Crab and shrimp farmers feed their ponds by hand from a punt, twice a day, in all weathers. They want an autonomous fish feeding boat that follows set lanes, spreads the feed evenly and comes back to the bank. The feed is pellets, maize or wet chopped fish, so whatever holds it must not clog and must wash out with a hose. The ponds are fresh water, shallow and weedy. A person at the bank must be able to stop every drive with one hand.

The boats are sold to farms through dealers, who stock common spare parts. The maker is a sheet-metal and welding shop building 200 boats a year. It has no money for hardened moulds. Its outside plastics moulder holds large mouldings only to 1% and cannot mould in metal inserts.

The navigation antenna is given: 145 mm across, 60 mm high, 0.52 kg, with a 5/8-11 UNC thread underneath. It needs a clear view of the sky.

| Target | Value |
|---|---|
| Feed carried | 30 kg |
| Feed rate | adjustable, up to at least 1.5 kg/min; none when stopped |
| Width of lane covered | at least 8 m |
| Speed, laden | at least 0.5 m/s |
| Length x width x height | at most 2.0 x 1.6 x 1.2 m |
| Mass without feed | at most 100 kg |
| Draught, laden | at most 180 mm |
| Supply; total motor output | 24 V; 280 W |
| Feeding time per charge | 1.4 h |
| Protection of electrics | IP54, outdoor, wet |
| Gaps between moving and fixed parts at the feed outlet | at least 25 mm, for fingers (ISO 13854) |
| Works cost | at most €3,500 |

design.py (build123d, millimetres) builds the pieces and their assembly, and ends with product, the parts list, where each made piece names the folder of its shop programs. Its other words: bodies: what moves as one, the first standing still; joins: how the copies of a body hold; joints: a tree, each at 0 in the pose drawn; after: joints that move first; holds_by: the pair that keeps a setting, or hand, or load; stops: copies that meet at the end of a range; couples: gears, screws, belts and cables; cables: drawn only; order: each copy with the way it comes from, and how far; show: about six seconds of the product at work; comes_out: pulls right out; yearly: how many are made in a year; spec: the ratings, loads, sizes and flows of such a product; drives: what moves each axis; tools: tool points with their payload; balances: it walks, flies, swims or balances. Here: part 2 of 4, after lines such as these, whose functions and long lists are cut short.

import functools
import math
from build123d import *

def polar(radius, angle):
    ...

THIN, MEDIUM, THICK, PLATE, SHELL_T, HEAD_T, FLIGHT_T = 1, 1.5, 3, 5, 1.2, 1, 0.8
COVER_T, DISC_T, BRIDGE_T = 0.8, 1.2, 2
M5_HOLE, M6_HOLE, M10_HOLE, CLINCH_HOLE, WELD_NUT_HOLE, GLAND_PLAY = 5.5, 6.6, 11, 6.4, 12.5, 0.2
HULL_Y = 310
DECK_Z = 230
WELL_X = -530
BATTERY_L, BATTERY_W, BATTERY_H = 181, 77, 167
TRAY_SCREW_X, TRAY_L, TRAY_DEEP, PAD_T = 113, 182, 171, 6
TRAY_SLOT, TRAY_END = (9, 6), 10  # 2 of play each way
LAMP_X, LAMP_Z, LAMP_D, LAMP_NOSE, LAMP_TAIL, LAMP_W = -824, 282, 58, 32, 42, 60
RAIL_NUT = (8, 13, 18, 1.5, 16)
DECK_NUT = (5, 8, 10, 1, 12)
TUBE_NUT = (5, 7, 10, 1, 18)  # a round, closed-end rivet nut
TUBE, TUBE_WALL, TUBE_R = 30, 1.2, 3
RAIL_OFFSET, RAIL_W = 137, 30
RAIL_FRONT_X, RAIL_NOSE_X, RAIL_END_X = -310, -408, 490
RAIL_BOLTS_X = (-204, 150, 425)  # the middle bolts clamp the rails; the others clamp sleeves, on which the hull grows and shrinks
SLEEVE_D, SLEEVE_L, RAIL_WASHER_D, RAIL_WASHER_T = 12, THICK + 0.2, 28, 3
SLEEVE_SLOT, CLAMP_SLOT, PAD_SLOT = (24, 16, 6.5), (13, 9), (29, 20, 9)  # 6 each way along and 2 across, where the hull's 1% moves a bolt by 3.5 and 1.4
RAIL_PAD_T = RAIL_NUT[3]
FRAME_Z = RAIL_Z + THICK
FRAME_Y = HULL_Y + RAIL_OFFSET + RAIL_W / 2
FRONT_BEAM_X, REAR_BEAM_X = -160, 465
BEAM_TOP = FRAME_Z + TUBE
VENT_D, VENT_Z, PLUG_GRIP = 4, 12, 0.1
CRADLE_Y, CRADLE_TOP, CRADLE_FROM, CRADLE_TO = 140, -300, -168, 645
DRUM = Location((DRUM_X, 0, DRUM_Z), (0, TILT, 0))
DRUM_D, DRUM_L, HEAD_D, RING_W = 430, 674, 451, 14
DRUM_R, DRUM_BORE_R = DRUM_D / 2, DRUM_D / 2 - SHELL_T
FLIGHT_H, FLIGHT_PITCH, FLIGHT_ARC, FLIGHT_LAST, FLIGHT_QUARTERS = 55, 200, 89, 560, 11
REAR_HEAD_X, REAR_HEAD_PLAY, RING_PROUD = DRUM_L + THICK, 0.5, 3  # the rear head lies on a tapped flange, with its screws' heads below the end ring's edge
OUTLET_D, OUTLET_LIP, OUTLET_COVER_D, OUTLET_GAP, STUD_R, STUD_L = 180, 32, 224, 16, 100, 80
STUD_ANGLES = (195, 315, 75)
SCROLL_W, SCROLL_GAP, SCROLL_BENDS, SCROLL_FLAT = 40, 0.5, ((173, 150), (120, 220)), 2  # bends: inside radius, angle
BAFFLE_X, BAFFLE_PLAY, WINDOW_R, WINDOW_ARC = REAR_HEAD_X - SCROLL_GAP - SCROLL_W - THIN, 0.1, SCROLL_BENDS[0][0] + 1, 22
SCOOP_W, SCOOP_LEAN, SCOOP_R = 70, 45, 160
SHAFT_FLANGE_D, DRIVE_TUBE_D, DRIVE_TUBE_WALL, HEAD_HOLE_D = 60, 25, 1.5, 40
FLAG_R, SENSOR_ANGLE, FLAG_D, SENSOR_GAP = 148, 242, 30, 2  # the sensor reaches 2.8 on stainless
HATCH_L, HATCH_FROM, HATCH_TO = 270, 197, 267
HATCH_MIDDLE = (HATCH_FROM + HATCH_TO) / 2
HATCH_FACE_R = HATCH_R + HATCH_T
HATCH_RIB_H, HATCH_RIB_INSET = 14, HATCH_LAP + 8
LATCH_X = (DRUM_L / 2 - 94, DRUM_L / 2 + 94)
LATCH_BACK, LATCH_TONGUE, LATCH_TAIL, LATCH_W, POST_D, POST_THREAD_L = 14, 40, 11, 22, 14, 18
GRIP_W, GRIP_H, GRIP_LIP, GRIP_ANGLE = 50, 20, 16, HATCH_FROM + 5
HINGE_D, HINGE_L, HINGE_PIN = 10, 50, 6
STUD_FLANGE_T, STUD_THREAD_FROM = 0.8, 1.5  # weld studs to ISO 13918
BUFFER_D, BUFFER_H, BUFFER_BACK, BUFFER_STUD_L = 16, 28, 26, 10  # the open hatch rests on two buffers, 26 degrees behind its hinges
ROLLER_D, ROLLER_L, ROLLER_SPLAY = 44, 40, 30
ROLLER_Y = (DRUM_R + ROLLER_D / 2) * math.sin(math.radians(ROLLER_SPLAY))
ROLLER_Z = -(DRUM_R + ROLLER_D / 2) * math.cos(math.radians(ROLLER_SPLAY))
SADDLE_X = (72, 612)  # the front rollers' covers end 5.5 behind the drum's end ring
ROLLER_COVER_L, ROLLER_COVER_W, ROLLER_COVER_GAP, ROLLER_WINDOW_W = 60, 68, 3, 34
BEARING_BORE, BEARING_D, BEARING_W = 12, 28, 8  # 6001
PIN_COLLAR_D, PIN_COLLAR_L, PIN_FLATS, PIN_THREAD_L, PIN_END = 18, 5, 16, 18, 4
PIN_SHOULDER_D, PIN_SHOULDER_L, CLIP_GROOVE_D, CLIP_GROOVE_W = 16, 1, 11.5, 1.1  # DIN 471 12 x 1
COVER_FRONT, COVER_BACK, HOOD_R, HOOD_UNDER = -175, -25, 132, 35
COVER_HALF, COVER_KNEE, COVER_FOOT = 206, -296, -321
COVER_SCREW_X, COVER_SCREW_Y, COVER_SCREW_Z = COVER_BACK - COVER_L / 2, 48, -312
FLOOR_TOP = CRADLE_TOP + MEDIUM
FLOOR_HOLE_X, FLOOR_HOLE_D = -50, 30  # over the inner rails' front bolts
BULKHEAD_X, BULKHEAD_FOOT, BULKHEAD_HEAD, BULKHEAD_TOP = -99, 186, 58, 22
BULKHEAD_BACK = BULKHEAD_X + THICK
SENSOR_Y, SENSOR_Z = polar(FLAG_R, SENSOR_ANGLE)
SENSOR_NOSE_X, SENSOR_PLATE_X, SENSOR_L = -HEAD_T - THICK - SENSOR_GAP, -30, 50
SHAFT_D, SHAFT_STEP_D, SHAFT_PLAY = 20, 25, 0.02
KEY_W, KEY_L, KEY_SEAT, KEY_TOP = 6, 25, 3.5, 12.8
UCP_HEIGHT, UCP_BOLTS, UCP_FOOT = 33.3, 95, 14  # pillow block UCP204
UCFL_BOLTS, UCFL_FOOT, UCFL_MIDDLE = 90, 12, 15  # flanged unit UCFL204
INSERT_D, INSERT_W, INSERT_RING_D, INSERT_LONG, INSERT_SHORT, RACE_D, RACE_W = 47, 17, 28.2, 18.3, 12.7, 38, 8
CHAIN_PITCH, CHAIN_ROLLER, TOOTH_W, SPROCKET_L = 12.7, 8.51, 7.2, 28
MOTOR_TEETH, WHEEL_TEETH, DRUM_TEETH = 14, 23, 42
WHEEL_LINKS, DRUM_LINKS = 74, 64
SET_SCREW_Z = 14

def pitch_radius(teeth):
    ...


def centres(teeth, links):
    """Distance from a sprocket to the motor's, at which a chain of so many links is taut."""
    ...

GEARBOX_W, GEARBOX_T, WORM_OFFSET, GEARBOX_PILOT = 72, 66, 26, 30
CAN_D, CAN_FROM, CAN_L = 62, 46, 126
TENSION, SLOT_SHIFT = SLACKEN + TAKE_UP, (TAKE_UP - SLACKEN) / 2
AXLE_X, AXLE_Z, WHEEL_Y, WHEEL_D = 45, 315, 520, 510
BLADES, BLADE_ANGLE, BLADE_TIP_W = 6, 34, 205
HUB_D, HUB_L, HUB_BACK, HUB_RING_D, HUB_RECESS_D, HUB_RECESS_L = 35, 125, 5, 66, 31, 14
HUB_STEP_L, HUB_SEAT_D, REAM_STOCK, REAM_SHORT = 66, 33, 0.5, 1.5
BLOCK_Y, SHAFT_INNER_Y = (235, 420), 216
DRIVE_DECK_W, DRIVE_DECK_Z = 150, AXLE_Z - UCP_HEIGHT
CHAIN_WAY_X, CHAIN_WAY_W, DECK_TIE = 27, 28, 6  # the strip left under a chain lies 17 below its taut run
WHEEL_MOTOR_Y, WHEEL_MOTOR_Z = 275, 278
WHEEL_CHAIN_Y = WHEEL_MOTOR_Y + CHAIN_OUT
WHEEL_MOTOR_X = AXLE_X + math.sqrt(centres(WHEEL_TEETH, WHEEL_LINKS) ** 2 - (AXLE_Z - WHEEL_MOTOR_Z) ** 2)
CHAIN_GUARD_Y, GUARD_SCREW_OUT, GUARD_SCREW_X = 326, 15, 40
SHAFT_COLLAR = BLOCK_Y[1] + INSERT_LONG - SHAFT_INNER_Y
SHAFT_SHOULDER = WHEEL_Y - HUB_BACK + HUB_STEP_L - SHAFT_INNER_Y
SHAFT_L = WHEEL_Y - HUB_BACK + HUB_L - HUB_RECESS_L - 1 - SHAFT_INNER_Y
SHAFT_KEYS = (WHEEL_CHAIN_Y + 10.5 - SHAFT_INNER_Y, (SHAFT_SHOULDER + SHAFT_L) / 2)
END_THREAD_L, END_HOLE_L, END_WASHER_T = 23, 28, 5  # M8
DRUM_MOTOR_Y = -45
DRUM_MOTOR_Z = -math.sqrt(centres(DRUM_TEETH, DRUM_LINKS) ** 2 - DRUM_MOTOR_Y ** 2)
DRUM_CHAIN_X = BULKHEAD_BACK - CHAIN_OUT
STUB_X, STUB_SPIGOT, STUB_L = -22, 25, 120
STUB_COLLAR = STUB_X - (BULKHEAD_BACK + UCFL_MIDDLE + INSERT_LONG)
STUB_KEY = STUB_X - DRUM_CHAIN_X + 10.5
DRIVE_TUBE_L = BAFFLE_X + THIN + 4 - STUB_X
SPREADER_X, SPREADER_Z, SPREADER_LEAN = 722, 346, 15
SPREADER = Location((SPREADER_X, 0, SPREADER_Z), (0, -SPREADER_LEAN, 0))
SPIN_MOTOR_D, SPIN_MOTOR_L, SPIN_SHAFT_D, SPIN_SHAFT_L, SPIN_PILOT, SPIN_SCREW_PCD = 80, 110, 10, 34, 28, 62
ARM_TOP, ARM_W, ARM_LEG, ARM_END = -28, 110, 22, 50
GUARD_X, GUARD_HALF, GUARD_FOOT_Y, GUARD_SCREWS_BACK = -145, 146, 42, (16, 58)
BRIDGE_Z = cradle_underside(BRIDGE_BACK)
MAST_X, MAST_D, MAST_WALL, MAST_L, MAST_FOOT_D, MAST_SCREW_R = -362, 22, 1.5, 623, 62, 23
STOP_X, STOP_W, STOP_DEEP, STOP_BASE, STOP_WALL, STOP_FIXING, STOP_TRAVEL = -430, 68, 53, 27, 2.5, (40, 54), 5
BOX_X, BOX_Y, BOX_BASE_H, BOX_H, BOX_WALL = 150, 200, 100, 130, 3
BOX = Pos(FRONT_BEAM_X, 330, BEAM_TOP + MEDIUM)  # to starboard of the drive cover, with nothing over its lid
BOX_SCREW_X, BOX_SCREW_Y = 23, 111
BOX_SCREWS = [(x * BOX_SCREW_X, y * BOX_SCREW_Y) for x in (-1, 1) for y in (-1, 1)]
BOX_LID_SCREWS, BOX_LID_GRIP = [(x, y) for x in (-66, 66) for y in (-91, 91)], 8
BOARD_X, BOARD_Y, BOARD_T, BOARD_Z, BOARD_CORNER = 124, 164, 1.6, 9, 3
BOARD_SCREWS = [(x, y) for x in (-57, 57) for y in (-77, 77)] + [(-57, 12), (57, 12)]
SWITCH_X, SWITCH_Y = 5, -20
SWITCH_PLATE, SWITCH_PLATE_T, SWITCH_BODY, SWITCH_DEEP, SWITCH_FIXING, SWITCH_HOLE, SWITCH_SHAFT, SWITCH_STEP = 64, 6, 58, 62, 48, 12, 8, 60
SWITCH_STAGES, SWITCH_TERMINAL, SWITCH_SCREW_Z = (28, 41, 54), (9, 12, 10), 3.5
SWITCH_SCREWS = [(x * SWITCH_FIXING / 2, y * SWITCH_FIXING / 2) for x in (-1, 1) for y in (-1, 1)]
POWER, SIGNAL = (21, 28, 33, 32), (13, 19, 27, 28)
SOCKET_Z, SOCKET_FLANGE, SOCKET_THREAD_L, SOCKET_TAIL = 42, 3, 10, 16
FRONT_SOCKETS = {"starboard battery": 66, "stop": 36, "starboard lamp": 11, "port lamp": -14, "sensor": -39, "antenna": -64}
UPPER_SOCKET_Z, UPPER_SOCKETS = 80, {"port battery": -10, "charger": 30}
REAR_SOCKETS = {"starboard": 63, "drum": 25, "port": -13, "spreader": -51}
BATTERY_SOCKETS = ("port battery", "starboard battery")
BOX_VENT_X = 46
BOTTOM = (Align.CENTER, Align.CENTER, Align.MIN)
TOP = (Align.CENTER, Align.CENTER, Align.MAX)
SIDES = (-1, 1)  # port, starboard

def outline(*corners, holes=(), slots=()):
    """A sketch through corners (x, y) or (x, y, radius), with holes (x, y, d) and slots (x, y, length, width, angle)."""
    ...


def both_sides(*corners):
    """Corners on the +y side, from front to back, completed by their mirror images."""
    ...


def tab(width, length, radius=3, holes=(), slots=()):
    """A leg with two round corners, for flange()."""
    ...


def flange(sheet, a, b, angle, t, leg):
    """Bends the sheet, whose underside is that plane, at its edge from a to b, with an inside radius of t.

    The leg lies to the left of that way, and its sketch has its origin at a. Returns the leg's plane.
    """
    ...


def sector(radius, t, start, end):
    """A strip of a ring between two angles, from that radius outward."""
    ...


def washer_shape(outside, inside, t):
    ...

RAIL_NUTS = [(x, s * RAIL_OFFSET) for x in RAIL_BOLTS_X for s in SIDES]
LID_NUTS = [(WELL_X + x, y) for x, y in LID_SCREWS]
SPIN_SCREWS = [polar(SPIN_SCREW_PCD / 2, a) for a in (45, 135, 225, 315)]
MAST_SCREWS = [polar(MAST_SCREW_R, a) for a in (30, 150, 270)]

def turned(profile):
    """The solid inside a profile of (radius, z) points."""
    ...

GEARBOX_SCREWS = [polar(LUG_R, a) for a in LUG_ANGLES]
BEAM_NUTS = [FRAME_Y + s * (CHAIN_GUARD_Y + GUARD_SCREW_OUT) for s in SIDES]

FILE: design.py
def rail(front):
    """Its slots take up the moulded hull's scatter, and let the plastic grow."""
    with BuildPart() as bar:
        with BuildSketch():
            add(outline(*both_sides((front, RAIL_W / 2, 3), (RAIL_END_X, RAIL_W / 2, 3)), slots=[(RAIL_BOLTS_X[1], 0, *CLAMP_SLOT, 90)]))
            with Locations(*[(x, 0) for x in RAIL_BOLTS_X[::2]]):
                RectangleRounded(*SLEEVE_SLOT, mode=Mode.SUBTRACT)
        extrude(amount=THICK)
    return bar.part


def make_inner_rail():
    return rail(RAIL_NOSE_X)


def make_outer_rail():
    return rail(RAIL_FRONT_X)


def make_rail_pad():
    with BuildPart() as pad:
        with BuildSketch():
            add(outline(*both_sides((RAIL_FRONT_X, RAIL_W / 2, 3), (RAIL_END_X, RAIL_W / 2, 3)), holes=[(RAIL_BOLTS_X[1], 0, RAIL_NUT[2] + 1)]))
            with Locations(*[(x, 0) for x in RAIL_BOLTS_X[::2]]):
                RectangleRounded(*PAD_SLOT, mode=Mode.SUBTRACT)
        extrude(amount=RAIL_PAD_T)
    return pad.part


BLOCK_BOLTS = [(x * UCP_BOLTS / 2, s * y) for s in SIDES for y in BLOCK_Y for x in SIDES]
GUARD_SCREWS = [(x * GUARD_SCREW_X, s * (CHAIN_GUARD_Y + GUARD_SCREW_OUT)) for s in SIDES for x in SIDES]


def make_drive_deck():
    """A channel across both hulls that carries all four wheel bearings."""
    t = MEDIUM
    half, leg = DRIVE_DECK_W / 2 - 2 * t, DRIVE_DECK_Z - FRAME_Z - 2 * t
    holes = [*[(*at, WELD_NUT_HOLE) for at in BLOCK_BOLTS], *[(*at, CLINCH_HOLE) for at in GUARD_SCREWS]]
    with BuildPart() as deck:
        top = Plane.XY.offset(-t)
        extrude(top * outline(*both_sides((-half, FRAME_Y), (half, FRAME_Y)), holes=holes, slots=[(0, 0, 190, 100, 90), *[(0, s * 168, 100, 70, 0) for s in SIDES]]), t)
        for s in SIDES:
            flange(top, (s * half, s * FRAME_Y), (s * half, -s * FRAME_Y), -90, t, tab(2 * FRAME_Y, leg, 1))
        with Locations(*[(CHAIN_WAY_X, s * WHEEL_CHAIN_Y, 0) for s in SIDES]):
            Box(DRIVE_DECK_W, CHAIN_WAY_W, DRIVE_DECK_Z - FRAME_Z - DECK_TIE, align=TOP, mode=Mode.SUBTRACT)  # the chains' way
    return deck.part


def make_motor_bracket():
    """Sits on the rear beam."""
    beam, top = REAR_BEAM_X - TUBE / 2 - WHEEL_MOTOR_X, BEAM_TOP - WHEEL_MOTOR_Z
    slots = [(SLOT_SHIFT, 0, GEARBOX_PILOT + 1 + TENSION, GEARBOX_PILOT + 1, 0), *[(x + SLOT_SHIFT, y, M6_HOLE + TENSION, M6_HOLE, 0) for x, y in GEARBOX_SCREWS]]
    with BuildPart() as bracket:
        extrude(outline((-57, -22, 10), (5, -45, 10), (beam, -45, 2), (beam, top), (beam + TUBE - 2, top), (beam + TUBE - 2, top + 12, 6), (48, 45, 10), (5, 45, 10), (-57, 22, 10), slots=slots), THICK)
    return bracket.part


def make_box_bearer():
    """Lies across the front beam under a flange of the control box."""
    end, half = BOX_SCREW_X + 8, 12
    with BuildPart() as bearer:
        extrude(outline(*both_sides((-end, half, 4), (end, half, 4)), holes=[(s * BOX_SCREW_X, 0, CLINCH_HOLE) for s in SIDES]), MEDIUM)
    return bearer.part


def make_saddle():
    """Carries two rollers; its origin lies on the drum's axis."""
    half = CRADLE_Y + TUBE / 2 - 2
    with BuildPart() as saddle:
        with BuildSketch():
            add(outline((-half, CRADLE_TOP), (half, CRADLE_TOP), (half - 8, ROLLER_Z + 22, 6), (8 - half, ROLLER_Z + 22, 6), holes=[(s * ROLLER_Y, ROLLER_Z, M10_HOLE) for s in SIDES]))
            Circle(DRUM_R + 7, mode=Mode.SUBTRACT)
            with Locations((0, CRADLE_TOP + 37)):
                RectangleRounded(210, 46, 12, mode=Mode.SUBTRACT)
        extrude(amount=THICK)
    return saddle.part


def make_roller_cover():
    """Keeps fingers out of a roller's nips. Its origin lies in the saddle's face; x aft, z toward the drum's axis."""
    t, half, down = MEDIUM, ROLLER_COVER_W / 2, ROLLER_D / 2 - ROLLER_COVER_GAP - 2 * MEDIUM
    with BuildPart() as cover:
        with BuildSketch():
            add(outline(*both_sides((-ROLLER_COVER_L, half, 3), (-2 * t, half))))
            with Locations((-t - ROLLER_FROM - ROLLER_L / 2, 0)):
                RectangleRounded(ROLLER_L + 3, ROLLER_WINDOW_W, 3, mode=Mode.SUBTRACT)
        extrude(amount=t)
        # The leg's open slot slips over the roller's pin, behind its collar
        flange(Plane.XY, (-2 * t, half), (-2 * t, -half), -90, t, tab(2 * half, down + 10, slots=[(half, down + 15, 30 + M10_HOLE, M10_HOLE, 90)]))
    return cover.part


def make_cover_floor():
    """Lies on the cradle and takes the drive cover's screws; in the drum's frame, with its underside on z = 0."""
    t = MEDIUM
    front, half, leg, lip = COVER_FRONT + COVER_T + 2 * t, COVER_HALF - COVER_T - 2 * t, 18, CRADLE_Y - TUBE
    down, length = CRADLE_TOP - t - COVER_SCREW_Z, COVER_BACK - front
    with BuildPart() as floor:
        extrude(outline(*both_sides((front, half), (COVER_BACK, half)), holes=[(FLOOR_HOLE_X, s * (HULL_Y - RAIL_OFFSET), FLOOR_HOLE_D) for s in SIDES]), t)
        flange(Plane.XY, (front, half), (COVER_BACK, half), -90, t, tab(length, leg, holes=[(COVER_SCREW_X - front, down, CLINCH_HOLE)]))
        flange(Plane.XY, (COVER_BACK, -half), (front, -half), -90, t, tab(length, leg, holes=[(COVER_BACK - COVER_SCREW_X, down, CLINCH_HOLE)]))
        flange(Plane.XY, (front, -lip), (front, lip), -90, t, tab(2 * lip, leg, holes=[(lip + s * COVER_SCREW_Y, down, CLINCH_HOLE) for s in SIDES]))
    return floor.part


def make_bulkhead():
    """The drum's bearing and motor sit behind it, their chain close ahead of it."""
    foot, head, gap = (BULKHEAD_FOOT, FLOOR_TOP), (BULKHEAD_HEAD, BULKHEAD_TOP), SHAFT_D / 2 + 5
    corners = [(-foot[0], foot[1]), foot, head, (gap, head[1], 3), (gap, -gap, 12), (-gap, -gap, 12), (-gap, head[1], 3), (-head[0], head[1])]
    slots = [*[(s * UCFL_BOLTS / 2, 0, M10_HOLE + 6, M10_HOLE, 90) for s in SIDES],  # the bearing is set with the drum lying on its rollers
             (DRUM_MOTOR_Y, DRUM_MOTOR_Z - SLOT_SHIFT, GEARBOX_PILOT + 1 + TENSION, GEARBOX_PILOT + 1, 90),
             *[(DRUM_MOTOR_Y + x, DRUM_MOTOR_Z - SLOT_SHIFT + y, M6_HOLE + TENSION, M6_HOLE, 90) for x, y in GEARBOX_SCREWS]]
    with BuildPart() as bulkhead:
        extrude(outline(*corners, slots=slots), THICK)
        extrude(outline((10, -272, 12), (148, -272, 12), (66, -62, 12), (-40, -62, 12), (-40, -160, 12), (10, -160, 12)), THICK, mode=Mode.SUBTRACT)
        flange(Plane.XY, head, foot, 90, THICK, tab(math.dist(head, foot), 22))
        flange(Plane.XY, (-foot[0], foot[1]), (-head[0], head[1]), 90, THICK, tab(math.dist(head, foot), 22))
    return bulkhead.part


def make_bulkhead_gusset():
    """Stands over a cradle tube and takes the drum's surge."""
    wide, high, toe = 66, 108, 6
    with BuildPart() as gusset:
        extrude(outline((0, 0), (0, high), (-toe, high), (-wide, toe), (-wide, 0)), MEDIUM)
    return gusset.part


def make_sensor_bracket():
    """Reaches aft from the bulkhead."""
    half, leg = 16, SENSOR_PLATE_X - BULKHEAD_BACK - MEDIUM
    with BuildPart() as bracket:
        extrude(outline((-half, -half), (half, -half), (half, half, 6), (-half, half, 6), holes=[(0, 0, 12.5)]), MEDIUM)
        flange(Plane.XY, (half, -half), (-half, -half), -90, MEDIUM, outline((0, 0), (2 * half, 0), (2 * half, leg), (0, leg)))
    return bracket.part


GUARD_FOOT_SCREWS = [(GUARD_X - back, s * GUARD_FOOT_Y) for back in GUARD_SCREWS_BACK for s in SIDES]


def make_spreader_arm():
    """A channel from the rear beam to the motor; its origin lies on top, on the disc's axis."""
    t, lean = MEDIUM, math.radians(SPREADER_LEAN)
    root = (REAR_BEAM_X + TUBE / 2 - SPREADER_X + ARM_TOP * math.sin(lean)) / math.cos(lean)
    half, leg = ARM_W / 2 - 2 * t, ARM_LEG - 2 * t
    holes = [(0, 0, SPIN_PILOT + 0.3), *[(*at, M5_HOLE) for at in SPIN_SCREWS], *[(*at, CLINCH_HOLE) for at in GUARD_FOOT_SCREWS]]
    length, beam_drop = ARM_END - root, SPREADER_Z + root * math.sin(lean) + ARM_TOP * math.cos(lean) - FRAME_Z
    # Each web is notched for the beam: (ahead of its rear face, below the arm's top edge, radius)
    notch = [(0, beam_drop), (TUBE - 4, beam_drop), (TUBE - 4, beam_drop + 14, 5), (-10, beam_drop + 18, 20)]
    lug = [(-x * math.cos(lean) - z * math.sin(lean), z * math.cos(lean) - x * math.sin(lean) - 2 * t, *r) for x, z, *r in notch]
    web = [(length, 0), (length, leg, 10), *reversed(lug), (-2 * t * math.tan(lean), 0)]
    with BuildPart() as arm:
        top = Plane.XY.offset(-t)
        extrude(top * outline(*both_sides((root, half), (ARM_END, half)), holes=holes, slots=[(-90, 0, 84, 56, 0)]), t)
        flange(top, (root, half), (ARM_END, half), -90, t, outline(*web))
        flange(top, (ARM_END, -half), (root, -half), -90, t, outline(*[(length - x, *rest) for x, *rest in web]))
    return arm.part


def make_port_chain_guard():
    """Its origin lies on the wheel's axis, on its inner face; x aft, y up, z outboard."""
    t, reach, front, back = THIN, 38, -52, REAR_BEAM_X - AXLE_X + 15
    deck, beam = 2 * t - UCP_HEIGHT, BEAM_TOP + TUBE_NUT[3] + 2 * t - AXLE_Z
    high, low = (front, 72), (back, 4)
    toe = (front - (high[1] - deck) * (high[1] - low[1]) / (back - front), deck)  # the front is square to the top
    corners = [toe, (-16, deck), (-16, 16, 15), (16, 16, 15), (16, deck), (80, deck), (80, -60, 5), (back - 34, -72, 5), (back - 34, beam), (back, beam), low, high]
    with BuildPart() as guard:
        extrude(outline(*corners), t)
        flange(Plane.XY, high, low, -90, t, tab(math.dist(high, low), reach))
        flange(Plane.XY, toe, high, -90, t, tab(math.dist(toe, high), reach))
        for x, y, half in ((-GUARD_SCREW_X, deck, 16), (GUARD_SCREW_X, deck, 16), (back - 15, beam, 12)):
            flange(Plane.XY, (x + half, y), (x - half, y), 90, t, tab(2 * half, 22, holes=[(half, GUARD_SCREW_OUT - 2 * t, 6.5)]))
    return guard.part


def make_starboard_chain_guard():
    with BuildPart() as guard:
        add(mirror(make_port_chain_guard(), Plane.XY, mode=Mode.PRIVATE))
    return guard.part


def make_tube_plug():  # its ribs are drawn as one plain face
    with BuildPart() as plug:
        with BuildSketch():
            RectangleRounded(TUBE, TUBE, TUBE_R)
        extrude(amount=4)
        chamfer(plug.edges().group_by(Axis.Z)[-1], 1.2)
        with BuildSketch():
            RectangleRounded(TUBE - 2 * TUBE_WALL + PLUG_GRIP, TUBE - 2 * TUBE_WALL + PLUG_GRIP, TUBE_R - TUBE_WALL)
            Rectangle(TUBE - 8, TUBE - 8, mode=Mode.SUBTRACT)
        extrude(amount=-13)
    return plug.part


# ---------------------------------------------------------------- inside the drum, its hatch and its rollers

FLIGHT_SLANT = math.degrees(math.atan2(FLIGHT_PITCH, 2 * math.pi * (DRUM_BORE_R - FLIGHT_H / 2)))


def on_wall(y, lean):
    """Where a plate that leans so far off a cross section meets the shell, at y from the radius that it leans about."""
    return math.sqrt((DRUM_BORE_R - BAFFLE_PLAY) ** 2 - (y * math.cos(math.radians(lean))) ** 2), y


def make_spiral():
    """A flat quarter of the right-hand flight, which moves the feed aft."""
    half = polar(DRUM_BORE_R, FLIGHT_ARC / 2)[1]
    wall = [on_wall(y, FLIGHT_SLANT) for y in (-half, 0, half)]
    edge = [polar(DRUM_BORE_R - FLIGHT_H, a) for a in (-FLIGHT_ARC / 2, 0, FLIGHT_ARC / 2)]
    with BuildPart() as spiral:
        with BuildSketch() as blank:
            with BuildLine():
                ThreePointArc(*wall)
                ThreePointArc(*edge)
                Line(wall[0], edge[0])
                Line(wall[2], edge[2])
            make_face()
            fillet(blank.vertices().sort_by(Axis.X)[:2], 12)
        extrude(amount=FLIGHT_T)
    return spiral.part


def make_baffle():
    """Shuts the feed off from the outlet, but for one window at its rim.."""
    with BuildPart() as baffle:
        with BuildSketch():
            Circle(DRUM_BORE_R - BAFFLE_PLAY)
            Circle(DRIVE_TUBE_D / 2 + BAFFLE_PLAY, mode=Mode.SUBTRACT)
            add(sector(WINDOW_R, DRUM_R - WINDOW_R, 0, WINDOW_ARC), mode=Mode.SUBTRACT)
        extrude(amount=THIN)
    return baffle.part


def make_scoop():
    """Leans over the baffle's window: it fills it in the feeding sense, and shields it in the other."""
    wall = [on_wall(y, SCOOP_LEAN) for y in (0, SCOOP_W / 2, SCOOP_W)]
    with BuildPart() as scoop:
        with BuildSketch():
            with BuildLine():
                ThreePointArc(*wall)
                Polyline(wall[2], (SCOOP_R, SCOOP_W), (SCOOP_R, 0), wall[0])
            make_face()
        extrude(amount=THIN)
    return scoop.part


SCROLL_RAMP = on_wall(SCROLL_BENDS[0][0] + FLIGHT_T, 0)[0]


def make_scroll():
    """Winds in from the shell to the outlet, between baffle and rear head. Feed gets through only as the drum turns in the feeding sense.."""
    (outer, first), (inner, second) = SCROLL_BENDS
    with BuildPart() as scroll:
        with BuildSketch():
            with Locations((outer, 0)):
                Rectangle(FLIGHT_T, SCROLL_RAMP, align=(Align.MIN, Align.MAX))
            add(sector(outer, FLIGHT_T, 0, first))
            with Locations(Rot(0, 0, first) * Pos(outer, 0)):
                Rectangle(FLIGHT_T, SCROLL_FLAT, align=(Align.MIN, Align.MIN))
            with Locations(Rot(0, 0, first) * Pos(outer - inner, SCROLL_FLAT)):
                add(sector(inner, FLIGHT_T, 0, second))
        extrude(amount=SCROLL_W)
    return scroll.part


def make_drive_tube():
    """Drives the drum at the baffle and passes freely through the front head, so that only the rollers fix the drum's axis.."""
    return washer_shape(DRIVE_TUBE_D, DRIVE_TUBE_D - 2 * DRIVE_TUBE_WALL, DRIVE_TUBE_L)


def make_shaft_flange():
    return washer_shape(SHAFT_FLANGE_D, DRIVE_TUBE_D + 2 * BAFFLE_PLAY, THICK)


def make_head_grommet():
    """Its thin skin lies on the drive tube and follows the drum's run-out.."""
    with BuildPart() as grommet:
        add(make_grommet(HEAD_HOLE_D, HEAD_HOLE_D - 5, HEAD_T))
        Cylinder(HEAD_HOLE_D / 2 - 1, HEAD_T, align=TOP)
        Hole(DRIVE_TUBE_D / 2)
    return grommet.part


def make_sensor_flag():
    return washer_shape(FLAG_D, 0, THICK)


JOURNAL_R = (SHAFT_D - SHAFT_PLAY) / 2
SPIGOT_R = DRIVE_TUBE_D / 2 - DRIVE_TUBE_WALL - 0.15
STUB_SHAFT = [(SPIGOT_R - 1, -STUB_SPIGOT), (SPIGOT_R, 1 - STUB_SPIGOT), (SPIGOT_R, 0), (SHAFT_STEP_D / 2, 0), (SHAFT_STEP_D / 2, STUB_COLLAR),
              (JOURNAL_R, STUB_COLLAR), (JOURNAL_R, STUB_L - 1), (JOURNAL_R - 1, STUB_L)]
WHEEL_SHAFT = [(JOURNAL_R - 1, 0), (JOURNAL_R, 1), (JOURNAL_R, SHAFT_COLLAR), (SHAFT_STEP_D / 2 - 0.05, SHAFT_COLLAR), (SHAFT_STEP_D / 2 - 0.05, SHAFT_SHOULDER - 2 * REAM_SHORT),
               (SHAFT_STEP_D / 2 - 0.8, SHAFT_SHOULDER), (JOURNAL_R, SHAFT_SHOULDER), (JOURNAL_R, SHAFT_L - 1), (JOURNAL_R - 1, SHAFT_L)]


def keyed(profile, keys):
    """A shaft along z with keyways to DIN 6885 on its +x side."""
    with BuildPart() as shaft:
        add(turned(profile))
        with BuildSketch(Plane.YZ.offset(SHAFT_D / 2 - KEY_SEAT)):
            with Locations(*[(0, z) for z in keys]):
                SlotOverall(KEY_L, KEY_W, rotation=90)
        extrude(amount=KEY_W, mode=Mode.SUBTRACT)
    return shaft.part


def make_stub_shaft():
    return keyed(STUB_SHAFT, [STUB_KEY])


def make_wheel_shaft():
    with BuildPart() as shaft:
        add(keyed(WHEEL_SHAFT, SHAFT_KEYS))
        with Locations((0, 0, SHAFT_L)):
            Hole(4, END_THREAD_L)
            Hole(3.4, END_HOLE_L)
    return shaft.part


def make_key():
    """Lies along z, with its underside on x = 0."""
    with BuildPart() as key:
        with BuildSketch(Plane.YZ):
            SlotOverall(KEY_L, KEY_W, rotation=90)
        extrude(amount=KEY_W)
    return key.part


LATCH_SEAT = math.sqrt(HATCH_FACE_R ** 2 - LATCH_BACK ** 2) - DRUM_R
LATCH_ANGLE = HATCH_FROM - math.degrees(math.asin(LATCH_BACK / HATCH_FACE_R))
LATCH_POST = [(POST_D / 2, 0), (POST_D / 2, LATCH_SEAT), (2.3, LATCH_SEAT), (2.3, LATCH_SEAT + 1.6), (3, LATCH_SEAT + 1.6), (3, LATCH_SEAT + POST_THREAD_L - 0.7), (2.3, LATCH_SEAT + POST_THREAD_L)]


def make_latch_post():
    return turned(LATCH_POST)


def make_hatch_latch():
    """A dog that swings over the hatch's edge; a knurled nut clamps it."""
    with BuildPart() as dog:
        extrude(outline(*both_sides((-LATCH_TAIL, 7, 6), (0, LATCH_W / 2, 20), (LATCH_TONGUE, 9, 8)), holes=[(0, 0, 6.3)]), THICK)
    return dog.part


HINGE_R = DRUM_R + HINGE_D / 2
HINGE_ANGLE = HATCH_TO + math.degrees(math.acos((HINGE_R ** 2 + HATCH_FACE_R ** 2 - (HINGE_D / 2) ** 2) / (2 * HINGE_R * HATCH_FACE_R)))
DOME_R = DRUM_R + STUD_FLANGE_T + BUFFER_H - BUFFER_D / 2
BUFFER_ARM = math.dist((HINGE_R, 0), polar(DOME_R, BUFFER_BACK))
HATCH_SWING = 360 - sum(math.degrees(math.acos((HINGE_R ** 2 + BUFFER_ARM ** 2 - r ** 2) / (2 * HINGE_R * BUFFER_ARM))) for r in (DOME_R, HATCH_FACE_R + BUFFER_D / 2))


def make_hinge_pin():
    with BuildPart() as half:
        Cylinder(HINGE_D / 2, HINGE_L / 2, align=TOP)
        fillet(half.edges().group_by(Axis.Z)[0], 3.6)
        Cylinder(HINGE_PIN / 2, 18, align=BOTTOM)
    return half.part


def make_hinge_socket():
    with BuildPart() as half:
        Cylinder(HINGE_D / 2, HINGE_L / 2, align=BOTTOM)
        fillet(half.edges().group_by(Axis.Z)[-1], 3.6)
        Cylinder(HINGE_PIN / 2 + 0.05, 19, align=BOTTOM, mode=Mode.SUBTRACT)
    return half.part


def make_weld_stud(length):
    return turned([(4, 0), (4, STUD_FLANGE_T), (3, STUD_FLANGE_T), (3, length - 0.6), (2.4, length)])


def make_hatch_buffer():
    with BuildPart() as buffer:
        Cylinder(BUFFER_D / 2, BUFFER_H - BUFFER_D / 2, align=BOTTOM)
        with Locations((0, 0, BUFFER_H - BUFFER_D / 2)):
            Sphere(BUFFER_D / 2)
        Cylinder(3, BUFFER_STUD_L + 1, align=BOTTOM, mode=Mode.SUBTRACT)
    return buffer.part


ROLLER_FROM = PIN_COLLAR_L + PIN_SHOULDER_L
ROLLER_TO = ROLLER_FROM + ROLLER_L
PIN_R = (BEARING_BORE - SHAFT_PLAY) / 2
PIN_RELIEF_R, PIN_RELIEF_L = 3.9, 2.5
ROLLER_PIN = [(4, -PIN_THREAD_L), (5, 1 - PIN_THREAD_L), (5, -PIN_RELIEF_L), (PIN_RELIEF_R, -PIN_RELIEF_L), (PIN_RELIEF_R, 0), (PIN_COLLAR_D / 2, 0), (PIN_COLLAR_D / 2, PIN_COLLAR_L),
              (PIN_SHOULDER_D / 2, PIN_COLLAR_L), (PIN_SHOULDER_D / 2, ROLLER_FROM), (PIN_R, ROLLER_FROM), (PIN_R, ROLLER_TO), (CLIP_GROOVE_D / 2, ROLLER_TO),
              (CLIP_GROOVE_D / 2, ROLLER_TO + CLIP_GROOVE_W), (PIN_R, ROLLER_TO + CLIP_GROOVE_W), (PIN_R, ROLLER_TO + PIN_END - 0.8), (PIN_R - 0.8, ROLLER_TO + PIN_END)]


def make_roller_pin():
    with BuildPart() as pin:
        add(turned(ROLLER_PIN))
        with Locations(*[(s * PIN_FLATS, 0, 0) for s in SIDES]):
            Box(PIN_FLATS, PIN_COLLAR_D, PIN_COLLAR_L, align=BOTTOM, mode=Mode.SUBTRACT)
    return pin.part


def make_roller():
    with BuildPart() as roller:
        Cylinder(ROLLER_D / 2, ROLLER_L, align=BOTTOM)
        fillet(roller.edges().filter_by(GeomType.CIRCLE), 2)
        Hole(BEARING_D / 2 - 2)
        with Locations((0, 0, 0), (0, 0, ROLLER_L - BEARING_W)):
            Cylinder(BEARING_D / 2 - 0.01, BEARING_W, align=BOTTOM, mode=Mode.SUBTRACT)
    return roller.part


def make_bearing_inner():
    return washer_shape(17.1, BEARING_BORE, BEARING_W)


def make_bearing_outer():
    with BuildPart() as ring:
        add(washer_shape(BEARING_D, 17.2, BEARING_W))
        chamfer(ring.edges().filter_by(GeomType.CIRCLE).group_by(SortBy.RADIUS)[-1], 0.3)
    return ring.part


def make_circlip():
    inner = CLIP_GROOVE_D / 2
    with BuildPart() as clip:
        with BuildSketch():
            with Locations((0, 0.36)):
                Circle(inner + 1.44)
            with Locations((0, -inner - 0.5)):
                RectangleRounded(10, 4.6, 1)
            Circle(inner, mode=Mode.SUBTRACT)
            Rectangle(3.3, 20, align=(Align.CENTER, Align.MAX), mode=Mode.SUBTRACT)
            with Locations((-3.35, -6.6), (3.35, -6.6)):
                Circle(0.85, mode=Mode.SUBTRACT)
        extrude(amount=1)
    return clip.part


# ---------------------------------------------------------------- bearing units, sprockets and chains

def insert_seat():
    """The room for a unit's inner ring and seals, along z about the bearing's middle."""
    half = [(RACE_D / 2 + 0.05, RACE_W / 2 + 0.05), (INSERT_RING_D / 2 + 0.05, RACE_W / 2 + 0.05), (INSERT_RING_D / 2 + 0.05, INSERT_W / 2),
            (INSERT_D / 2 - 4, INSERT_W / 2), (INSERT_D / 2 - 4, 30)]
    return turned([*[(r, -z) for r, z in reversed(half)], *half])


def make_pillow_block():
    with BuildPart() as housing:
        with BuildSketch():
            RectangleRounded(127, 38, 11)
            with Locations(*[(s * UCP_BOLTS / 2, 0) for s in SIDES]):
                SlotOverall(14, M10_HOLE, mode=Mode.SUBTRACT)
        extrude(amount=UCP_FOOT)
        with BuildSketch(Plane.XZ):
            with Locations((0, UCP_HEIGHT)):
                Circle(31.7)
            Polygon((-35, 7), (35, 7), (31.7, UCP_HEIGHT), (-31.7, UCP_HEIGHT), align=None)
        extrude(amount=10.5, both=True)
        with Locations(Location((0, 0, UCP_HEIGHT), (0, 40, 0))):
            Cylinder(3.5, 38, align=BOTTOM)  # grease nipple
        with Locations(Location((0, 0, UCP_HEIGHT), (90, 0, 0))):
            add(insert_seat(), mode=Mode.SUBTRACT)
    return housing.part


def make_flange_bearing():
    with BuildPart() as housing:
        with BuildSketch():
            Circle(30)
            Polygon(*both_sides((-49.7, 10.5), (-12.3, 27.3), (12.3, 27.3), (49.7, 10.5)), align=None)
            with Locations(*[(s * UCFL_BOLTS / 2, 0) for s in SIDES]):
                Circle(11.5)
                Circle(M10_HOLE / 2, mode=Mode.SUBTRACT)
        extrude(amount=UCFL_FOOT)
        Cylinder(28, 25.5, align=BOTTOM)
        with Locations((0, 0, UCFL_MIDDLE)):
            add(insert_seat(), mode=Mode.SUBTRACT)
    return housing.part


GRUB_Z = INSERT_LONG - 4.3


def make_insert_ring():
    """The inner ring of a 204 insert, about the bearing's middle."""
    with BuildPart() as ring:
        with Locations((0, 0, -INSERT_SHORT)):
            add(washer_shape(INSERT_RING_D, SHAFT_D, INSERT_SHORT + INSERT_LONG))
        chamfer(ring.edges().filter_by(GeomType.CIRCLE), 0.6)
        with Locations((0, 0, -RACE_W / 2)):
            add(washer_shape(RACE_D, SHAFT_D, RACE_W))  # the balls and their cage
        with Locations(Location((0, 0, GRUB_Z), (0, 90, 0))):
            Cylinder(3, INSERT_D, align=BOTTOM, mode=Mode.SUBTRACT)
    return ring.part


def make_sprocket(teeth, bore, hub, key, key_top):
    """The teeth are centred on z = 0 and the hub points along +z; a gap, the keyway and the set screw lie toward +x."""
    seat, flank, spread = 0.505 * CHAIN_ROLLER, 0.12 * CHAIN_ROLLER * (teeth + 2), math.radians(70 - 45 / teeth)
    pitch = pitch_radius(teeth)
    tips = pitch + 2.5
    end = Vector(pitch - seat * math.cos(spread), seat * math.sin(spread))
    centre = Vector(pitch - (seat + flank) * math.cos(spread), (seat + flank) * math.sin(spread))
    turn = math.atan2(centre.Y, centre.X) - math.acos((centre.length ** 2 + (tips + 0.3) ** 2 - flank ** 2) / (2 * centre.length * (tips + 0.3)))
    tip = Vector(polar(tips + 0.3, math.degrees(turn)))
    with BuildSketch() as gap:
        with BuildLine():
            ThreePointArc(end, (pitch - seat, 0), (end.X, -end.Y))
            Polyline((end.X, -end.Y), (tip.X, -tip.Y), (tips + 1, -tip.Y), (tips + 1, tip.Y), tip, end)
        make_face()
    with BuildPart() as sprocket:
        with BuildSketch(Plane.XY.offset(-TOOTH_W / 2)):
            Circle(tips)
            with PolarLocations(0, teeth):
                add(gap.sketch, mode=Mode.SUBTRACT)
        extrude(amount=TOOTH_W)
        Cylinder(hub / 2, SPROCKET_L - TOOTH_W / 2, align=BOTTOM)
        Hole(bore / 2)
        with Locations((key_top / 2, 0, 0)):
            Box(key_top, key, 3 * SPROCKET_L, mode=Mode.SUBTRACT)
        with Locations(Location((0, 0, SET_SCREW_Z), (0, 90, 0))):
            Cylinder(3, hub, align=BOTTOM, mode=Mode.SUBTRACT)
    return sprocket.part


def chain_pins(teeth, links):
    """The pins of a chain round a sprocket at the origin and the motor's on +x, and the angle of a seated pin on each."""
    big, small, distance = pitch_radius(teeth), pitch_radius(MOTOR_TEETH), centres(teeth, links)
    lean = math.degrees(math.asin((big - small) / distance))
    run, wrap = distance * math.cos(math.radians(lean)) / CHAIN_PITCH, MOTOR_TEETH * (0.5 - lean / 180)
    motor, pins = Vector(distance, 0), []
    for k in range(links):
        if k < run:
            pins.append(Vector(polar(big, 90 - lean)) + Vector(polar(k * CHAIN_PITCH, -lean)))
        elif k < run + wrap:
            pins.append(motor + Vector(polar(small, 90 - lean - (k - run) * 360 / MOTOR_TEETH)))
        elif k < 2 * run + wrap:
            pins.append(motor + Vector(polar(small, lean - 90)) - Vector(polar((k - run - wrap) * CHAIN_PITCH, lean)))
        else:
            pins.append(Vector(polar(big, lean - 90 - (k - 2 * run - wrap) * 360 / teeth)))
    return pins, 90 - lean, 90 - lean - (math.ceil(run) - run) * 360 / MOTOR_TEETH


def make_chain(teeth, links):
    pins = chain_pins(teeth, links)[0]
    plates = [Location((p + q) / 2, math.degrees(math.atan2(q.Y - p.Y, q.X - p.X))) for p, q in zip(pins, pins[1:] + pins[:1])]
    with BuildPart() as chain:
        for places, levels, height, thick in ((plates[::2], (-5.65, 3.9), 11.8, 1.75), (plates[1::2], (-7.25, 5.65), 10.6, 1.6)):
            with BuildSketch(*[Plane.XY.offset(z) for z in levels]):
                with Locations(*places):
                    SlotCenterToCenter(CHAIN_PITCH, height)
            extrude(amount=thick)
        with Locations(*pins):
            Cylinder(CHAIN_ROLLER / 2, 7.8)
    return chain.part


# ---------------------------------------------------------------- batteries, control box, switches

def make_battery():
    with BuildPart() as battery:
        Box(BATTERY_L, BATTERY_W, BATTERY_H, align=BOTTOM)
        fillet(battery.edges(), 3)
        with Locations(Location((60, 0, BATTERY_H - 35), (-90, 0, 0))):
            Cylinder(6.5, BATTERY_W / 2 + 10, align=BOTTOM)  # outlet of the lead
    return battery.part

def make_battery_hanger():
    """Two, welded toe to toe, make a tray that hangs in the well by its ears; their undersides lie on z = 0."""
    t, wide, lip = THIN, 60, 50
    half_l, half_w = TRAY_L / 2 - t, BATTERY_W / 2 + 0.5 - t
    rise, ear = TRAY_DEEP - 3 * t, TRAY_SCREW_X - TRAY_L / 2 - 2 * t
    with BuildPart() as hanger:
        floor = Plane.XY.offset(-TRAY_DEEP)
        extrude(floor * outline(*both_sides((0, half_w), (lip, half_w), (half_l, wide / 2))), t)
        flange(floor, (0, half_w), (lip, half_w), 90, t, tab(lip, 25, 5))
        flange(floor, (lip, -half_w), (0, -half_w), 90, t, tab(lip, 25, 5))
        wall = flange(floor, (half_l, wide / 2), (half_l, -wide / 2), 90, t, outline((0, 0), (wide, 0), (wide, rise), (0, rise), slots=[(wide / 2, rise / 2, 120, 30, 90)]))
        flange(wall, (0, rise), (wide, rise), -90, t, tab(wide, ear + TRAY_END, 8, slots=[(wide / 2, ear, *TRAY_SLOT, 90)]))
    return hanger.part


def make_battery_strap():
    """A shallow channel that presses the pad on the battery."""
    end, half = TRAY_SCREW_X + TRAY_END, 13
    with BuildPart() as strap:
        extrude(outline(*both_sides((-end, half), (end, half)), slots=[(s * TRAY_SCREW_X, 0, *TRAY_SLOT, 0) for s in SIDES]), MEDIUM)
        for s in SIDES:
            flange(Plane.XY, (-s * end, s * half), (s * end, s * half), 90, MEDIUM, tab(2 * end, 6))
    return strap.part


def make_battery_pad():
    with BuildPart() as pad:
        with BuildSketch():
            RectangleRounded(160, 25, 3)
        extrude(amount=PAD_T)
    return pad.part


def make_control_box():
    with BuildPart() as box:
        with BuildSketch():
            RectangleRounded(BOX_X, BOX_Y, 9)
        extrude(amount=BOX_BASE_H)
        with BuildSketch():
            RectangleRounded(BOX_X - 20, BOX_Y + 42, 8)
        extrude(amount=4)
        with BuildSketch(Plane.XY.offset(BOX_WALL)):
            RectangleRounded(BOX_X - 2 * BOX_WALL, BOX_Y - 2 * BOX_WALL, 6)
            with Locations(*BOX_LID_SCREWS):
                RectangleRounded(14, 14, 5, mode=Mode.SUBTRACT)
        extrude(amount=BOX_BASE_H, mode=Mode.SUBTRACT)
        with Locations(*BOARD_SCREWS):
            Cylinder(4, BOARD_Z, align=BOTTOM)
        with Locations(*[(*at, BOARD_Z) for at in BOARD_SCREWS]):
            Hole(1.5, 6)
        with Locations(*[(*at, BOX_BASE_H) for at in BOX_LID_SCREWS]):
            Hole(2, 12)
        with Locations(*BOX_SCREWS):
            Hole(3.25)
        for place, d in BOX_ENTRIES:
            with Locations(place):
                Hole((d + GLAND_PLAY) / 2, BOX_WALL)
    return box.part


# Each socket's z points out of the box, and its x the way that the lead leaves: down, or to port from the upper row.
SOCKETS = {**{name: Plane((s * BOX_X / 2, y, SOCKET_Z), x_dir=(0, 0, -1), z_dir=(s, 0, 0)).location for s, wall in zip(SIDES, (FRONT_SOCKETS, REAR_SOCKETS)) for name, y in wall.items()},
           **{name: Plane((-BOX_X / 2, y, UPPER_SOCKET_Z), x_dir=(0, -1, 0), z_dir=(-1, 0, 0)).location for name, y in UPPER_SOCKETS.items()}}
SIGNALS = [name for name in FRONT_SOCKETS if name not in BATTERY_SOCKETS]
SUPPLY_SOCKETS, MOTOR_SOCKETS, SIGNAL_SOCKETS = ([SOCKETS[name] for name in names] for names in (BATTERY_SOCKETS, REAR_SOCKETS, SIGNALS))
BOX_VENT = Location((BOX_VENT_X, BOX_Y / 2, SOCKET_Z), (-90, 0, 0))
LARGE_SOCKETS, SMALL_SOCKETS = [*SUPPLY_SOCKETS, *MOTOR_SOCKETS], [*SIGNAL_SOCKETS, SOCKETS["charger"]]
BOX_ENTRIES = [*[(place, POWER[0]) for place in LARGE_SOCKETS], *[(place, SIGNAL[0]) for place in SMALL_SOCKETS], (BOX_VENT, 12)]


def make_box_lid():
    high = BOX_H - BOX_BASE_H
    with BuildPart() as lid:
        with BuildSketch():
            RectangleRounded(BOX_X, BOX_Y, 9)
        extrude(amount=high)
        fillet(lid.edges().group_by(Axis.Z)[-1], 2)
        with BuildSketch():
            RectangleRounded(BOX_X - 2 * BOX_WALL, BOX_Y - 2 * BOX_WALL, 6)
            with Locations(*BOX_LID_SCREWS):
                RectangleRounded(14, 14, 5, mode=Mode.SUBTRACT)
        extrude(amount=high - BOX_WALL, mode=Mode.SUBTRACT)
        with Locations(*[(*at, high) for at in BOX_LID_SCREWS]):
            CounterBoreHole(2.25, 4, high - BOX_LID_GRIP)
        with Locations((SWITCH_X, SWITCH_Y, high)):
            Hole(SWITCH_HOLE / 2)
            with Locations(*SWITCH_SCREWS):
                Hole(2.25)
    return lid.part


def make_control_board():
    with BuildPart() as board:
        with BuildSketch():
            RectangleRounded(BOARD_X, BOARD_Y, BOARD_CORNER)
            with Locations(*BOARD_SCREWS):
                Circle(1.6, mode=Mode.SUBTRACT)
        extrude(amount=BOARD_T)
    return board.part


def make_isolator():
    """The indexing head and three contact stages, under the lid; z = 0 is the lid's outer face."""
    with BuildPart() as isolator:
        with BuildSketch(Plane.XY.offset(-BOX_WALL)):
            RectangleRounded(SWITCH_BODY, SWITCH_BODY, 4)
        extrude(amount=-SWITCH_DEEP)
        with Locations(*[(x * SWITCH_BODY / 2, y * SWITCH_BODY / 4, -BOX_WALL - z) for x in SIDES for y in SIDES for z in SWITCH_STAGES]):
            Box(*SWITCH_TERMINAL, mode=Mode.SUBTRACT)
        with Locations((0, 0, -BOX_WALL)):
            Hole(SWITCH_SHAFT / 2, 7)
            with Locations(*SWITCH_SCREWS):
                Hole(2, 12)
    return isolator.part


KNOB_COLLAR_D, KNOB_COLLAR_T = 16, 3


def make_isolator_plate():  # with its gasket and shaft seal, drawn as one
    with BuildPart() as plate:
        with BuildSketch():
            RectangleRounded(SWITCH_PLATE, SWITCH_PLATE, 3)
        extrude(amount=SWITCH_PLATE_T)
        fillet(plate.edges().group_by(Axis.Z)[-1], 1)
        Cylinder(KNOB_COLLAR_D / 2 + 0.5, KNOB_COLLAR_T + 0.2, align=BOTTOM, mode=Mode.SUBTRACT)
        with Locations((0, 0, SWITCH_PLATE_T)):
            Hole(SWITCH_SHAFT / 2)
            with Locations(*SWITCH_SCREWS):
                CounterBoreHole(2.25, 4.1, SWITCH_PLATE_T - SWITCH_SCREW_Z)
            with PolarLocations(26, 3, 180 - SWITCH_STEP, 3 * SWITCH_STEP):
                Box(4, 1, 0.8, mode=Mode.SUBTRACT)  # a tick for each position
    return plate.part


def make_isolator_knob():
    """At RUN."""
    with BuildPart() as knob:
        with Locations((0, 0, SWITCH_PLATE_T + 0.1)):
            Cylinder(SWITCH_SHAFT / 2 - 0.05, SWITCH_PLATE_T + BOX_WALL + 6, align=TOP)
            Cylinder(19, 3, align=BOTTOM)
        with Locations((0, 0, 0.1)):
            Cylinder(KNOB_COLLAR_D / 2, KNOB_COLLAR_T, align=BOTTOM)
        with BuildSketch(Plane.XY.offset(SWITCH_PLATE_T + 0.1)):
            SlotOverall(44, 10, rotation=-SWITCH_STEP)
        extrude(amount=26)
        fillet(knob.edges().group_by(Axis.Z)[-1], 1.5)
    return knob.part


def make_turn_sensor():
    return turned([(6, 0), (6, 45), (3.5, 45), (3.5, SENSOR_L)])


def make_socket(d, ring, *_):  # with the sealing ring under its flange, and without its contacts and key
    return turned([(d / 2 - 1.5, -SOCKET_TAIL), (d / 2 - 1.5, -SOCKET_THREAD_L), (d / 2, -SOCKET_THREAD_L), (d / 2, 0), (ring / 2, 0), (ring / 2, SOCKET_FLANGE),
                   (d / 2, SOCKET_FLANGE), (d / 2, SOCKET_FLANGE + SOCKET_THREAD_L - 0.5), (d / 2 - 0.5, SOCKET_FLANGE + SOCKET_THREAD_L)])


def make_plug(d, ring, bend, arm):
    """In its socket's place; the lead leaves toward +x. Body and coupling ring are drawn as one"""
    body = d / 2 + 1
    with BuildPart() as plug:
        add(turned([(ring / 2, SOCKET_FLANGE), (ring / 2, SOCKET_FLANGE + 14), (body, SOCKET_FLANGE + 14), (body, bend + body)]))
        fillet(plug.edges().group_by(Axis.Z)[-1], 1)
        with Locations(Location((0, 0, bend), (0, 90, 0))):
            Cylinder(body - 1.5, arm, align=BOTTOM)
        Cylinder(d / 2, SOCKET_FLANGE + SOCKET_THREAD_L + 1, align=BOTTOM, mode=Mode.SUBTRACT)
    return plug.part


def make_charging_socket():
    """With its cap screwed on."""
    with BuildPart() as socket:
        add(make_socket(*SIGNAL))
        Cylinder(SIGNAL[1] / 2 - 0.5, SOCKET_FLANGE + SOCKET_THREAD_L + 2, align=BOTTOM)
        chamfer(socket.edges().group_by(Axis.Z)[-1], 1)
    return socket.part


def make_gland(d, flats, bore, high):  # body, dome nut and the sealing ring under the hexagon are drawn as one
    with BuildPart() as gland:
        Cylinder(d / 2, 8, align=TOP)
        Cylinder(flats / 2 - 1, high, align=BOTTOM)
        fillet(gland.edges().group_by(Axis.Z)[-1], 2)
        for z, thick in ((0, 3.5), (5.5, 10)):
            extrude(Plane.XY.offset(z) * hexagon(flats), thick)
        Hole(bore / 2)
    return gland.part


def make_vent():  # with its O-ring, drawn as one
    with BuildPart() as vent:
        Cylinder(6, 8, align=TOP)
        extrude(hexagon(17), 4)
        Cylinder(8, 7, align=BOTTOM)
    return vent.part


def make_grommet(hole, bore, t):
    with BuildPart() as grommet:
        with Locations((0, 0, 1), (0, 0, -t - 1)):
            Cylinder(hole / 2 + 2, 2)
        fillet(grommet.edges().filter_by(GeomType.CIRCLE), 0.8)
        Cylinder(hole / 2, t, align=TOP)
        Hole(bore / 2)
    return grommet.part


# ---------------------------------------------------------------- fasteners

def hexagon(flats):
    with BuildSketch() as sketch:
        RegularPolygon(flats / 2, 6, major_radius=False)
    return sketch.sketch


def shank(d, length):
    return turned([(d * 0.4, -length), (d / 2, d * 0.1 - length), (d / 2, 0)])


def make_button_screw(d, length, head, high, key):
    with BuildPart() as screw:
        with BuildSketch(Plane.XZ):
            with BuildLine():
                Polyline((0.2 * head, high), (0, high), (0, 0), (head / 2, 0), (head / 2, 0.15 * high))
                RadiusArc((head / 2, 0.15 * high), (0.2 * head, high), -0.55 * head)
            make_face()
        revolve(axis=Axis.Z)
        add(shank(d, length))
        extrude(Plane.XY.offset(high) * hexagon(key), -0.6 * high, mode=Mode.SUBTRACT)
    return screw.part


def make_cap_screw(d, length, head, key):
    with BuildPart() as screw:
        Cylinder(head / 2, d, align=BOTTOM)
        add(shank(d, length))
        extrude(Plane.XY.offset(d) * hexagon(key), -0.55 * d, mode=Mode.SUBTRACT)
    return screw.part


def make_flange_bolt(d, length, flats, rim, high):
    with BuildPart() as bolt:
        add(turned([(rim / 2, 0), (rim / 2, 0.15 * d), (flats / 2 - 0.2, 0.3 * d)]))
        extrude(hexagon(flats), high)
        add(shank(d, length))
    return bolt.part


def make_set_screw(length):
    with BuildPart() as screw:
        add(shank(6, length))
        extrude(hexagon(3), -3, mode=Mode.SUBTRACT)
    return screw.part


def make_nut(d, flats, high, collar=0):
    with BuildPart() as nut:
        extrude(hexagon(flats), high)
        if collar:
            with Locations((0, 0, high)):
                Cone(0.47 * flats, 0.4 * flats, collar, align=BOTTOM)
        Hole(d / 2)
    return nut.part


def make_weld_nut():
    with BuildPart() as nut:
        extrude(hexagon(17), 8)
        Cylinder(WELD_NUT_HOLE / 2 - 0.05, 1, align=TOP)
        Hole(5)
    return nut.part


def make_knurled_nut():
    with BuildPart() as nut:
        add(turned([(6, 0), (6, 7.8), (12, 7.8), (12, 13.8)]))
        Hole(3)
    return nut.part


def make_clinch_nut():
    with BuildPart() as nut:
        add(turned([(CLINCH_HOLE / 2, -0.9), (CLINCH_HOLE / 2, 0), (4.35, 0), (4.35, 2)]))
        Hole(2.5)
    return nut.part


def make_rivet_nut(d, body, head, high, length):
    """Setting folds its neck behind the wall and shortens it by 4; drawn as supplied"""
    with BuildPart() as nut:
        add(turned([(body / 2 - 0.5, -length), (body / 2, 0.5 - length), (body / 2, 0), (head / 2, 0), (head / 2, high)]))
        with Locations((0, 0, high)):
            Hole(d / 2, high + length - 1.5)
    return nut.part


# ---------------------------------------------------------------- places

def point(place, at=(0, 0, 0)):
    return list((place * Pos(*at)).position)


def way(place, direction=(0, 0, 1)):
    return list((place * Pos(*direction)).position - place.position)


UPSIDE_DOWN, ON_EDGE, OUTWARD = Rot(180, 0, 0), Rot(90, 0, 0), Rot(0, 90, 0)
AXIS = DRUM * Plane.YZ.location  # x to starboard, y up, z aft along the drum's axis
DECKS = [Pos(0, s * HULL_Y, DECK_Z) for s in SIDES]
WELLS = [deck * Pos(WELL_X, 0, DECK_NUT[3]) for deck in DECKS]
LAMPS = [Pos(LAMP_X, s * HULL_Y, LAMP_Z) for s in SIDES]
DRIVE_DECK = Pos(AXLE_X, 0, DRIVE_DECK_Z)
MAST = Pos(MAST_X, 0, BRIDGE_Z)
ARM = SPREADER * Pos(0, 0, ARM_TOP)
SPIN_MOTOR = ARM * Pos(0, 0, -MEDIUM)
STOP = Location((STOP_X, -STOP_DEEP / 2, BRIDGE_Z + STOP_W / 2), (-90, 0, 0))  # z toward the button, to starboard

# Each chain's frame has its origin in the large sprocket, x toward the motor and z along the hubs.
WHEEL_CHAINS = [Plane((AXLE_X, s * WHEEL_CHAIN_Y, AXLE_Z), x_dir=(WHEEL_MOTOR_X - AXLE_X, 0, WHEEL_MOTOR_Z - AXLE_Z), z_dir=(0, s, 0)).location for s in SIDES]
DRUM_CHAIN = DRUM * Plane((DRUM_CHAIN_X, 0, 0), x_dir=(0, DRUM_MOTOR_Y, DRUM_MOTOR_Z), z_dir=(-1, 0, 0)).location
DRIVES = [*[(chain, WHEEL_TEETH, WHEEL_LINKS) for chain in WHEEL_CHAINS], (DRUM_CHAIN, DRUM_TEETH, DRUM_LINKS)]
SPROCKETS = [chain * Rot(0, 0, chain_pins(teeth, links)[1]) for chain, teeth, links in DRIVES]
PINIONS = [chain * Location((centres(teeth, links), 0, 0), chain_pins(teeth, links)[2] + turn) for (chain, teeth, links), turn in zip(DRIVES, (0, 180, 0))]
GEARBOXES = [*[Plane((WHEEL_MOTOR_X, s * WHEEL_MOTOR_Y, WHEEL_MOTOR_Z), x_dir=(1, 0, 0), z_dir=(0, s, 0)).location for s in SIDES],
             DRUM * Plane((BULKHEAD_BACK, DRUM_MOTOR_Y, DRUM_MOTOR_Z), x_dir=(0, 1, 0), z_dir=(-1, 0, 0)).location]
CANS = [box * Pos(CAN_FROM, hand * WORM_OFFSET, -GEARBOX_T / 2) * OUTWARD for box, hand in zip(GEARBOXES, (1, -1, 1))]
SHAFTS = [sprocket * Pos(0, 0, SHAFT_INNER_Y - WHEEL_CHAIN_Y) for sprocket in SPROCKETS[:2]]
HUBS = [shaft * Pos(0, 0, WHEEL_Y - HUB_BACK - SHAFT_INNER_Y) for shaft in SHAFTS]
WHEELS = [Plane((AXLE_X, s * WHEEL_Y, AXLE_Z), x_dir=(1, 0, 0), z_dir=(0, s, 0)).location * Rot(0, 0, -s * BLADE_ANGLE) for s in SIDES]
STUB = SPROCKETS[2] * Pos(0, 0, DRUM_CHAIN_X - STUB_X)
FLANGE_BEARING = AXIS * Pos(0, 0, BULKHEAD_BACK)
INSERTS = [*[Location((AXLE_X, s * y, AXLE_Z), (-s * 90, 0, s * -90)) for s in SIDES for y in BLOCK_Y], FLANGE_BEARING * Location((0, 0, UCFL_MIDDLE), 90)]
ROLLERS = [AXIS * Pos(s * ROLLER_Y, ROLLER_Z, x - MEDIUM) * UPSIDE_DOWN for x in SADDLE_X for s in SIDES]  # the covers' legs lie between pins and saddles
ROLLER_COVERS = [AXIS * Rot(0, 0, s * ROLLER_SPLAY - 90) * Plane((DRUM_R + ROLLER_COVER_GAP + MEDIUM, 0, x), x_dir=(0, 0, 1), z_dir=(-1, 0, 0)).location for x in SADDLE_X for s in SIDES]
LATCHES = [AXIS * Rot(0, 0, LATCH_ANGLE) * Plane((DRUM_R, 0, x), x_dir=(0, 1, 0), z_dir=(1, 0, 0)).location for x in LATCH_X]
HINGES = [AXIS * Location((*polar(HINGE_R, HINGE_ANGLE), x), (turn, 0, 0)) for x, turn in zip(LATCH_X, (0, 180))]
HATCH_RIB_X = [DRUM_L / 2 + s * (HATCH_L / 2 - HATCH_RIB_INSET) for s in SIDES]
BUFFERS = [AXIS * Rot(0, 0, HINGE_ANGLE + BUFFER_BACK) * Pos(DRUM_R, 0, x) * OUTWARD for x in HATCH_RIB_X]
STUDS = [AXIS * Pos(*polar(STUD_R, a), REAR_HEAD_X + HEAD_T) for a in STUD_ANGLES]
GRIP = AXIS * Rot(0, 0, GRIP_ANGLE) * Plane((HATCH_FACE_R, -MEDIUM / 2, DRUM_L / 2), x_dir=(0, 0, 1), z_dir=(0, 1, 0)).location

# The flight's quarters, from aft; the one that would cross the filling window is left out.
QUARTERS = [(HATCH_MIDDLE + 90 * (1 - k), FLIGHT_LAST - k * FLIGHT_PITCH / 4) for k in range(FLIGHT_QUARTERS)]
FLIGHTS = [AXIS * Location((0, 0, x), a) * Rot(FLIGHT_SLANT, 0, 0) * Pos(0, 0, -FLIGHT_T / 2) for a, x in QUARTERS if (a - HATCH_MIDDLE) % 360 or abs(x - DRUM_L / 2) > HATCH_L / 2]
SENSOR = AXIS * Pos(SENSOR_Y, SENSOR_Z, 0)
COVER_FIXINGS = [*[DRUM * Location((COVER_SCREW_X, s * (COVER_HALF - COVER_T), COVER_SCREW_Z), (-s * 90, 0, 0)) for s in SIDES],
                 *[DRUM * Location((COVER_FRONT + COVER_T, s * COVER_SCREW_Y, COVER_SCREW_Z), (0, -90, 0)) for s in SIDES]]
BEAM_FIXINGS = [Pos(REAR_BEAM_X, y - FRAME_Y, BEAM_TOP) for y in BEAM_NUTS]

# Clinched M5 fixings: the sheet's face with z toward the screw, the sheet's thickness, and the thickness that the screw clamps
FIXINGS = [*[(BOX * Pos(*at), MEDIUM, 4) for at in BOX_SCREWS], *[(DRIVE_DECK * Pos(*at), MEDIUM, THIN) for at in GUARD_SCREWS],
           *[(ARM * Pos(*at), MEDIUM, THICK) for at in GUARD_FOOT_SCREWS], *[(place, MEDIUM, COVER_T) for place in COVER_FIXINGS],
           *[(MAST * Pos(*at), BRIDGE_T, PLATE) for at in MAST_SCREWS]]
SHORT_SCREWS = [place * Pos(0, 0, grip) for place, t, grip in FIXINGS if t == MEDIUM]
M5_SCREWS = [*[MAST * Pos(*at, PLATE) for at in MAST_SCREWS], *[place * Pos(0, 0, TUBE_NUT[3] + THIN) for place in BEAM_FIXINGS],
             *[ARM * Pos(*at) for at in SPIN_SCREWS],
             *[lamp * Location((0, s * (LAMP_W / 2 + MEDIUM), 0), (-s * 90, 0, 0)) for lamp in LAMPS for s in SIDES]]
RAIL_FIXINGS = [(deck * Pos(x, y, RAIL_PAD_T), THICK if x == RAIL_BOLTS_X[1] else SLEEVE_L) for deck in DECKS for x, y in RAIL_NUTS]
LID_FIXINGS = [deck * Pos(*at) for deck in DECKS for at in LID_NUTS]
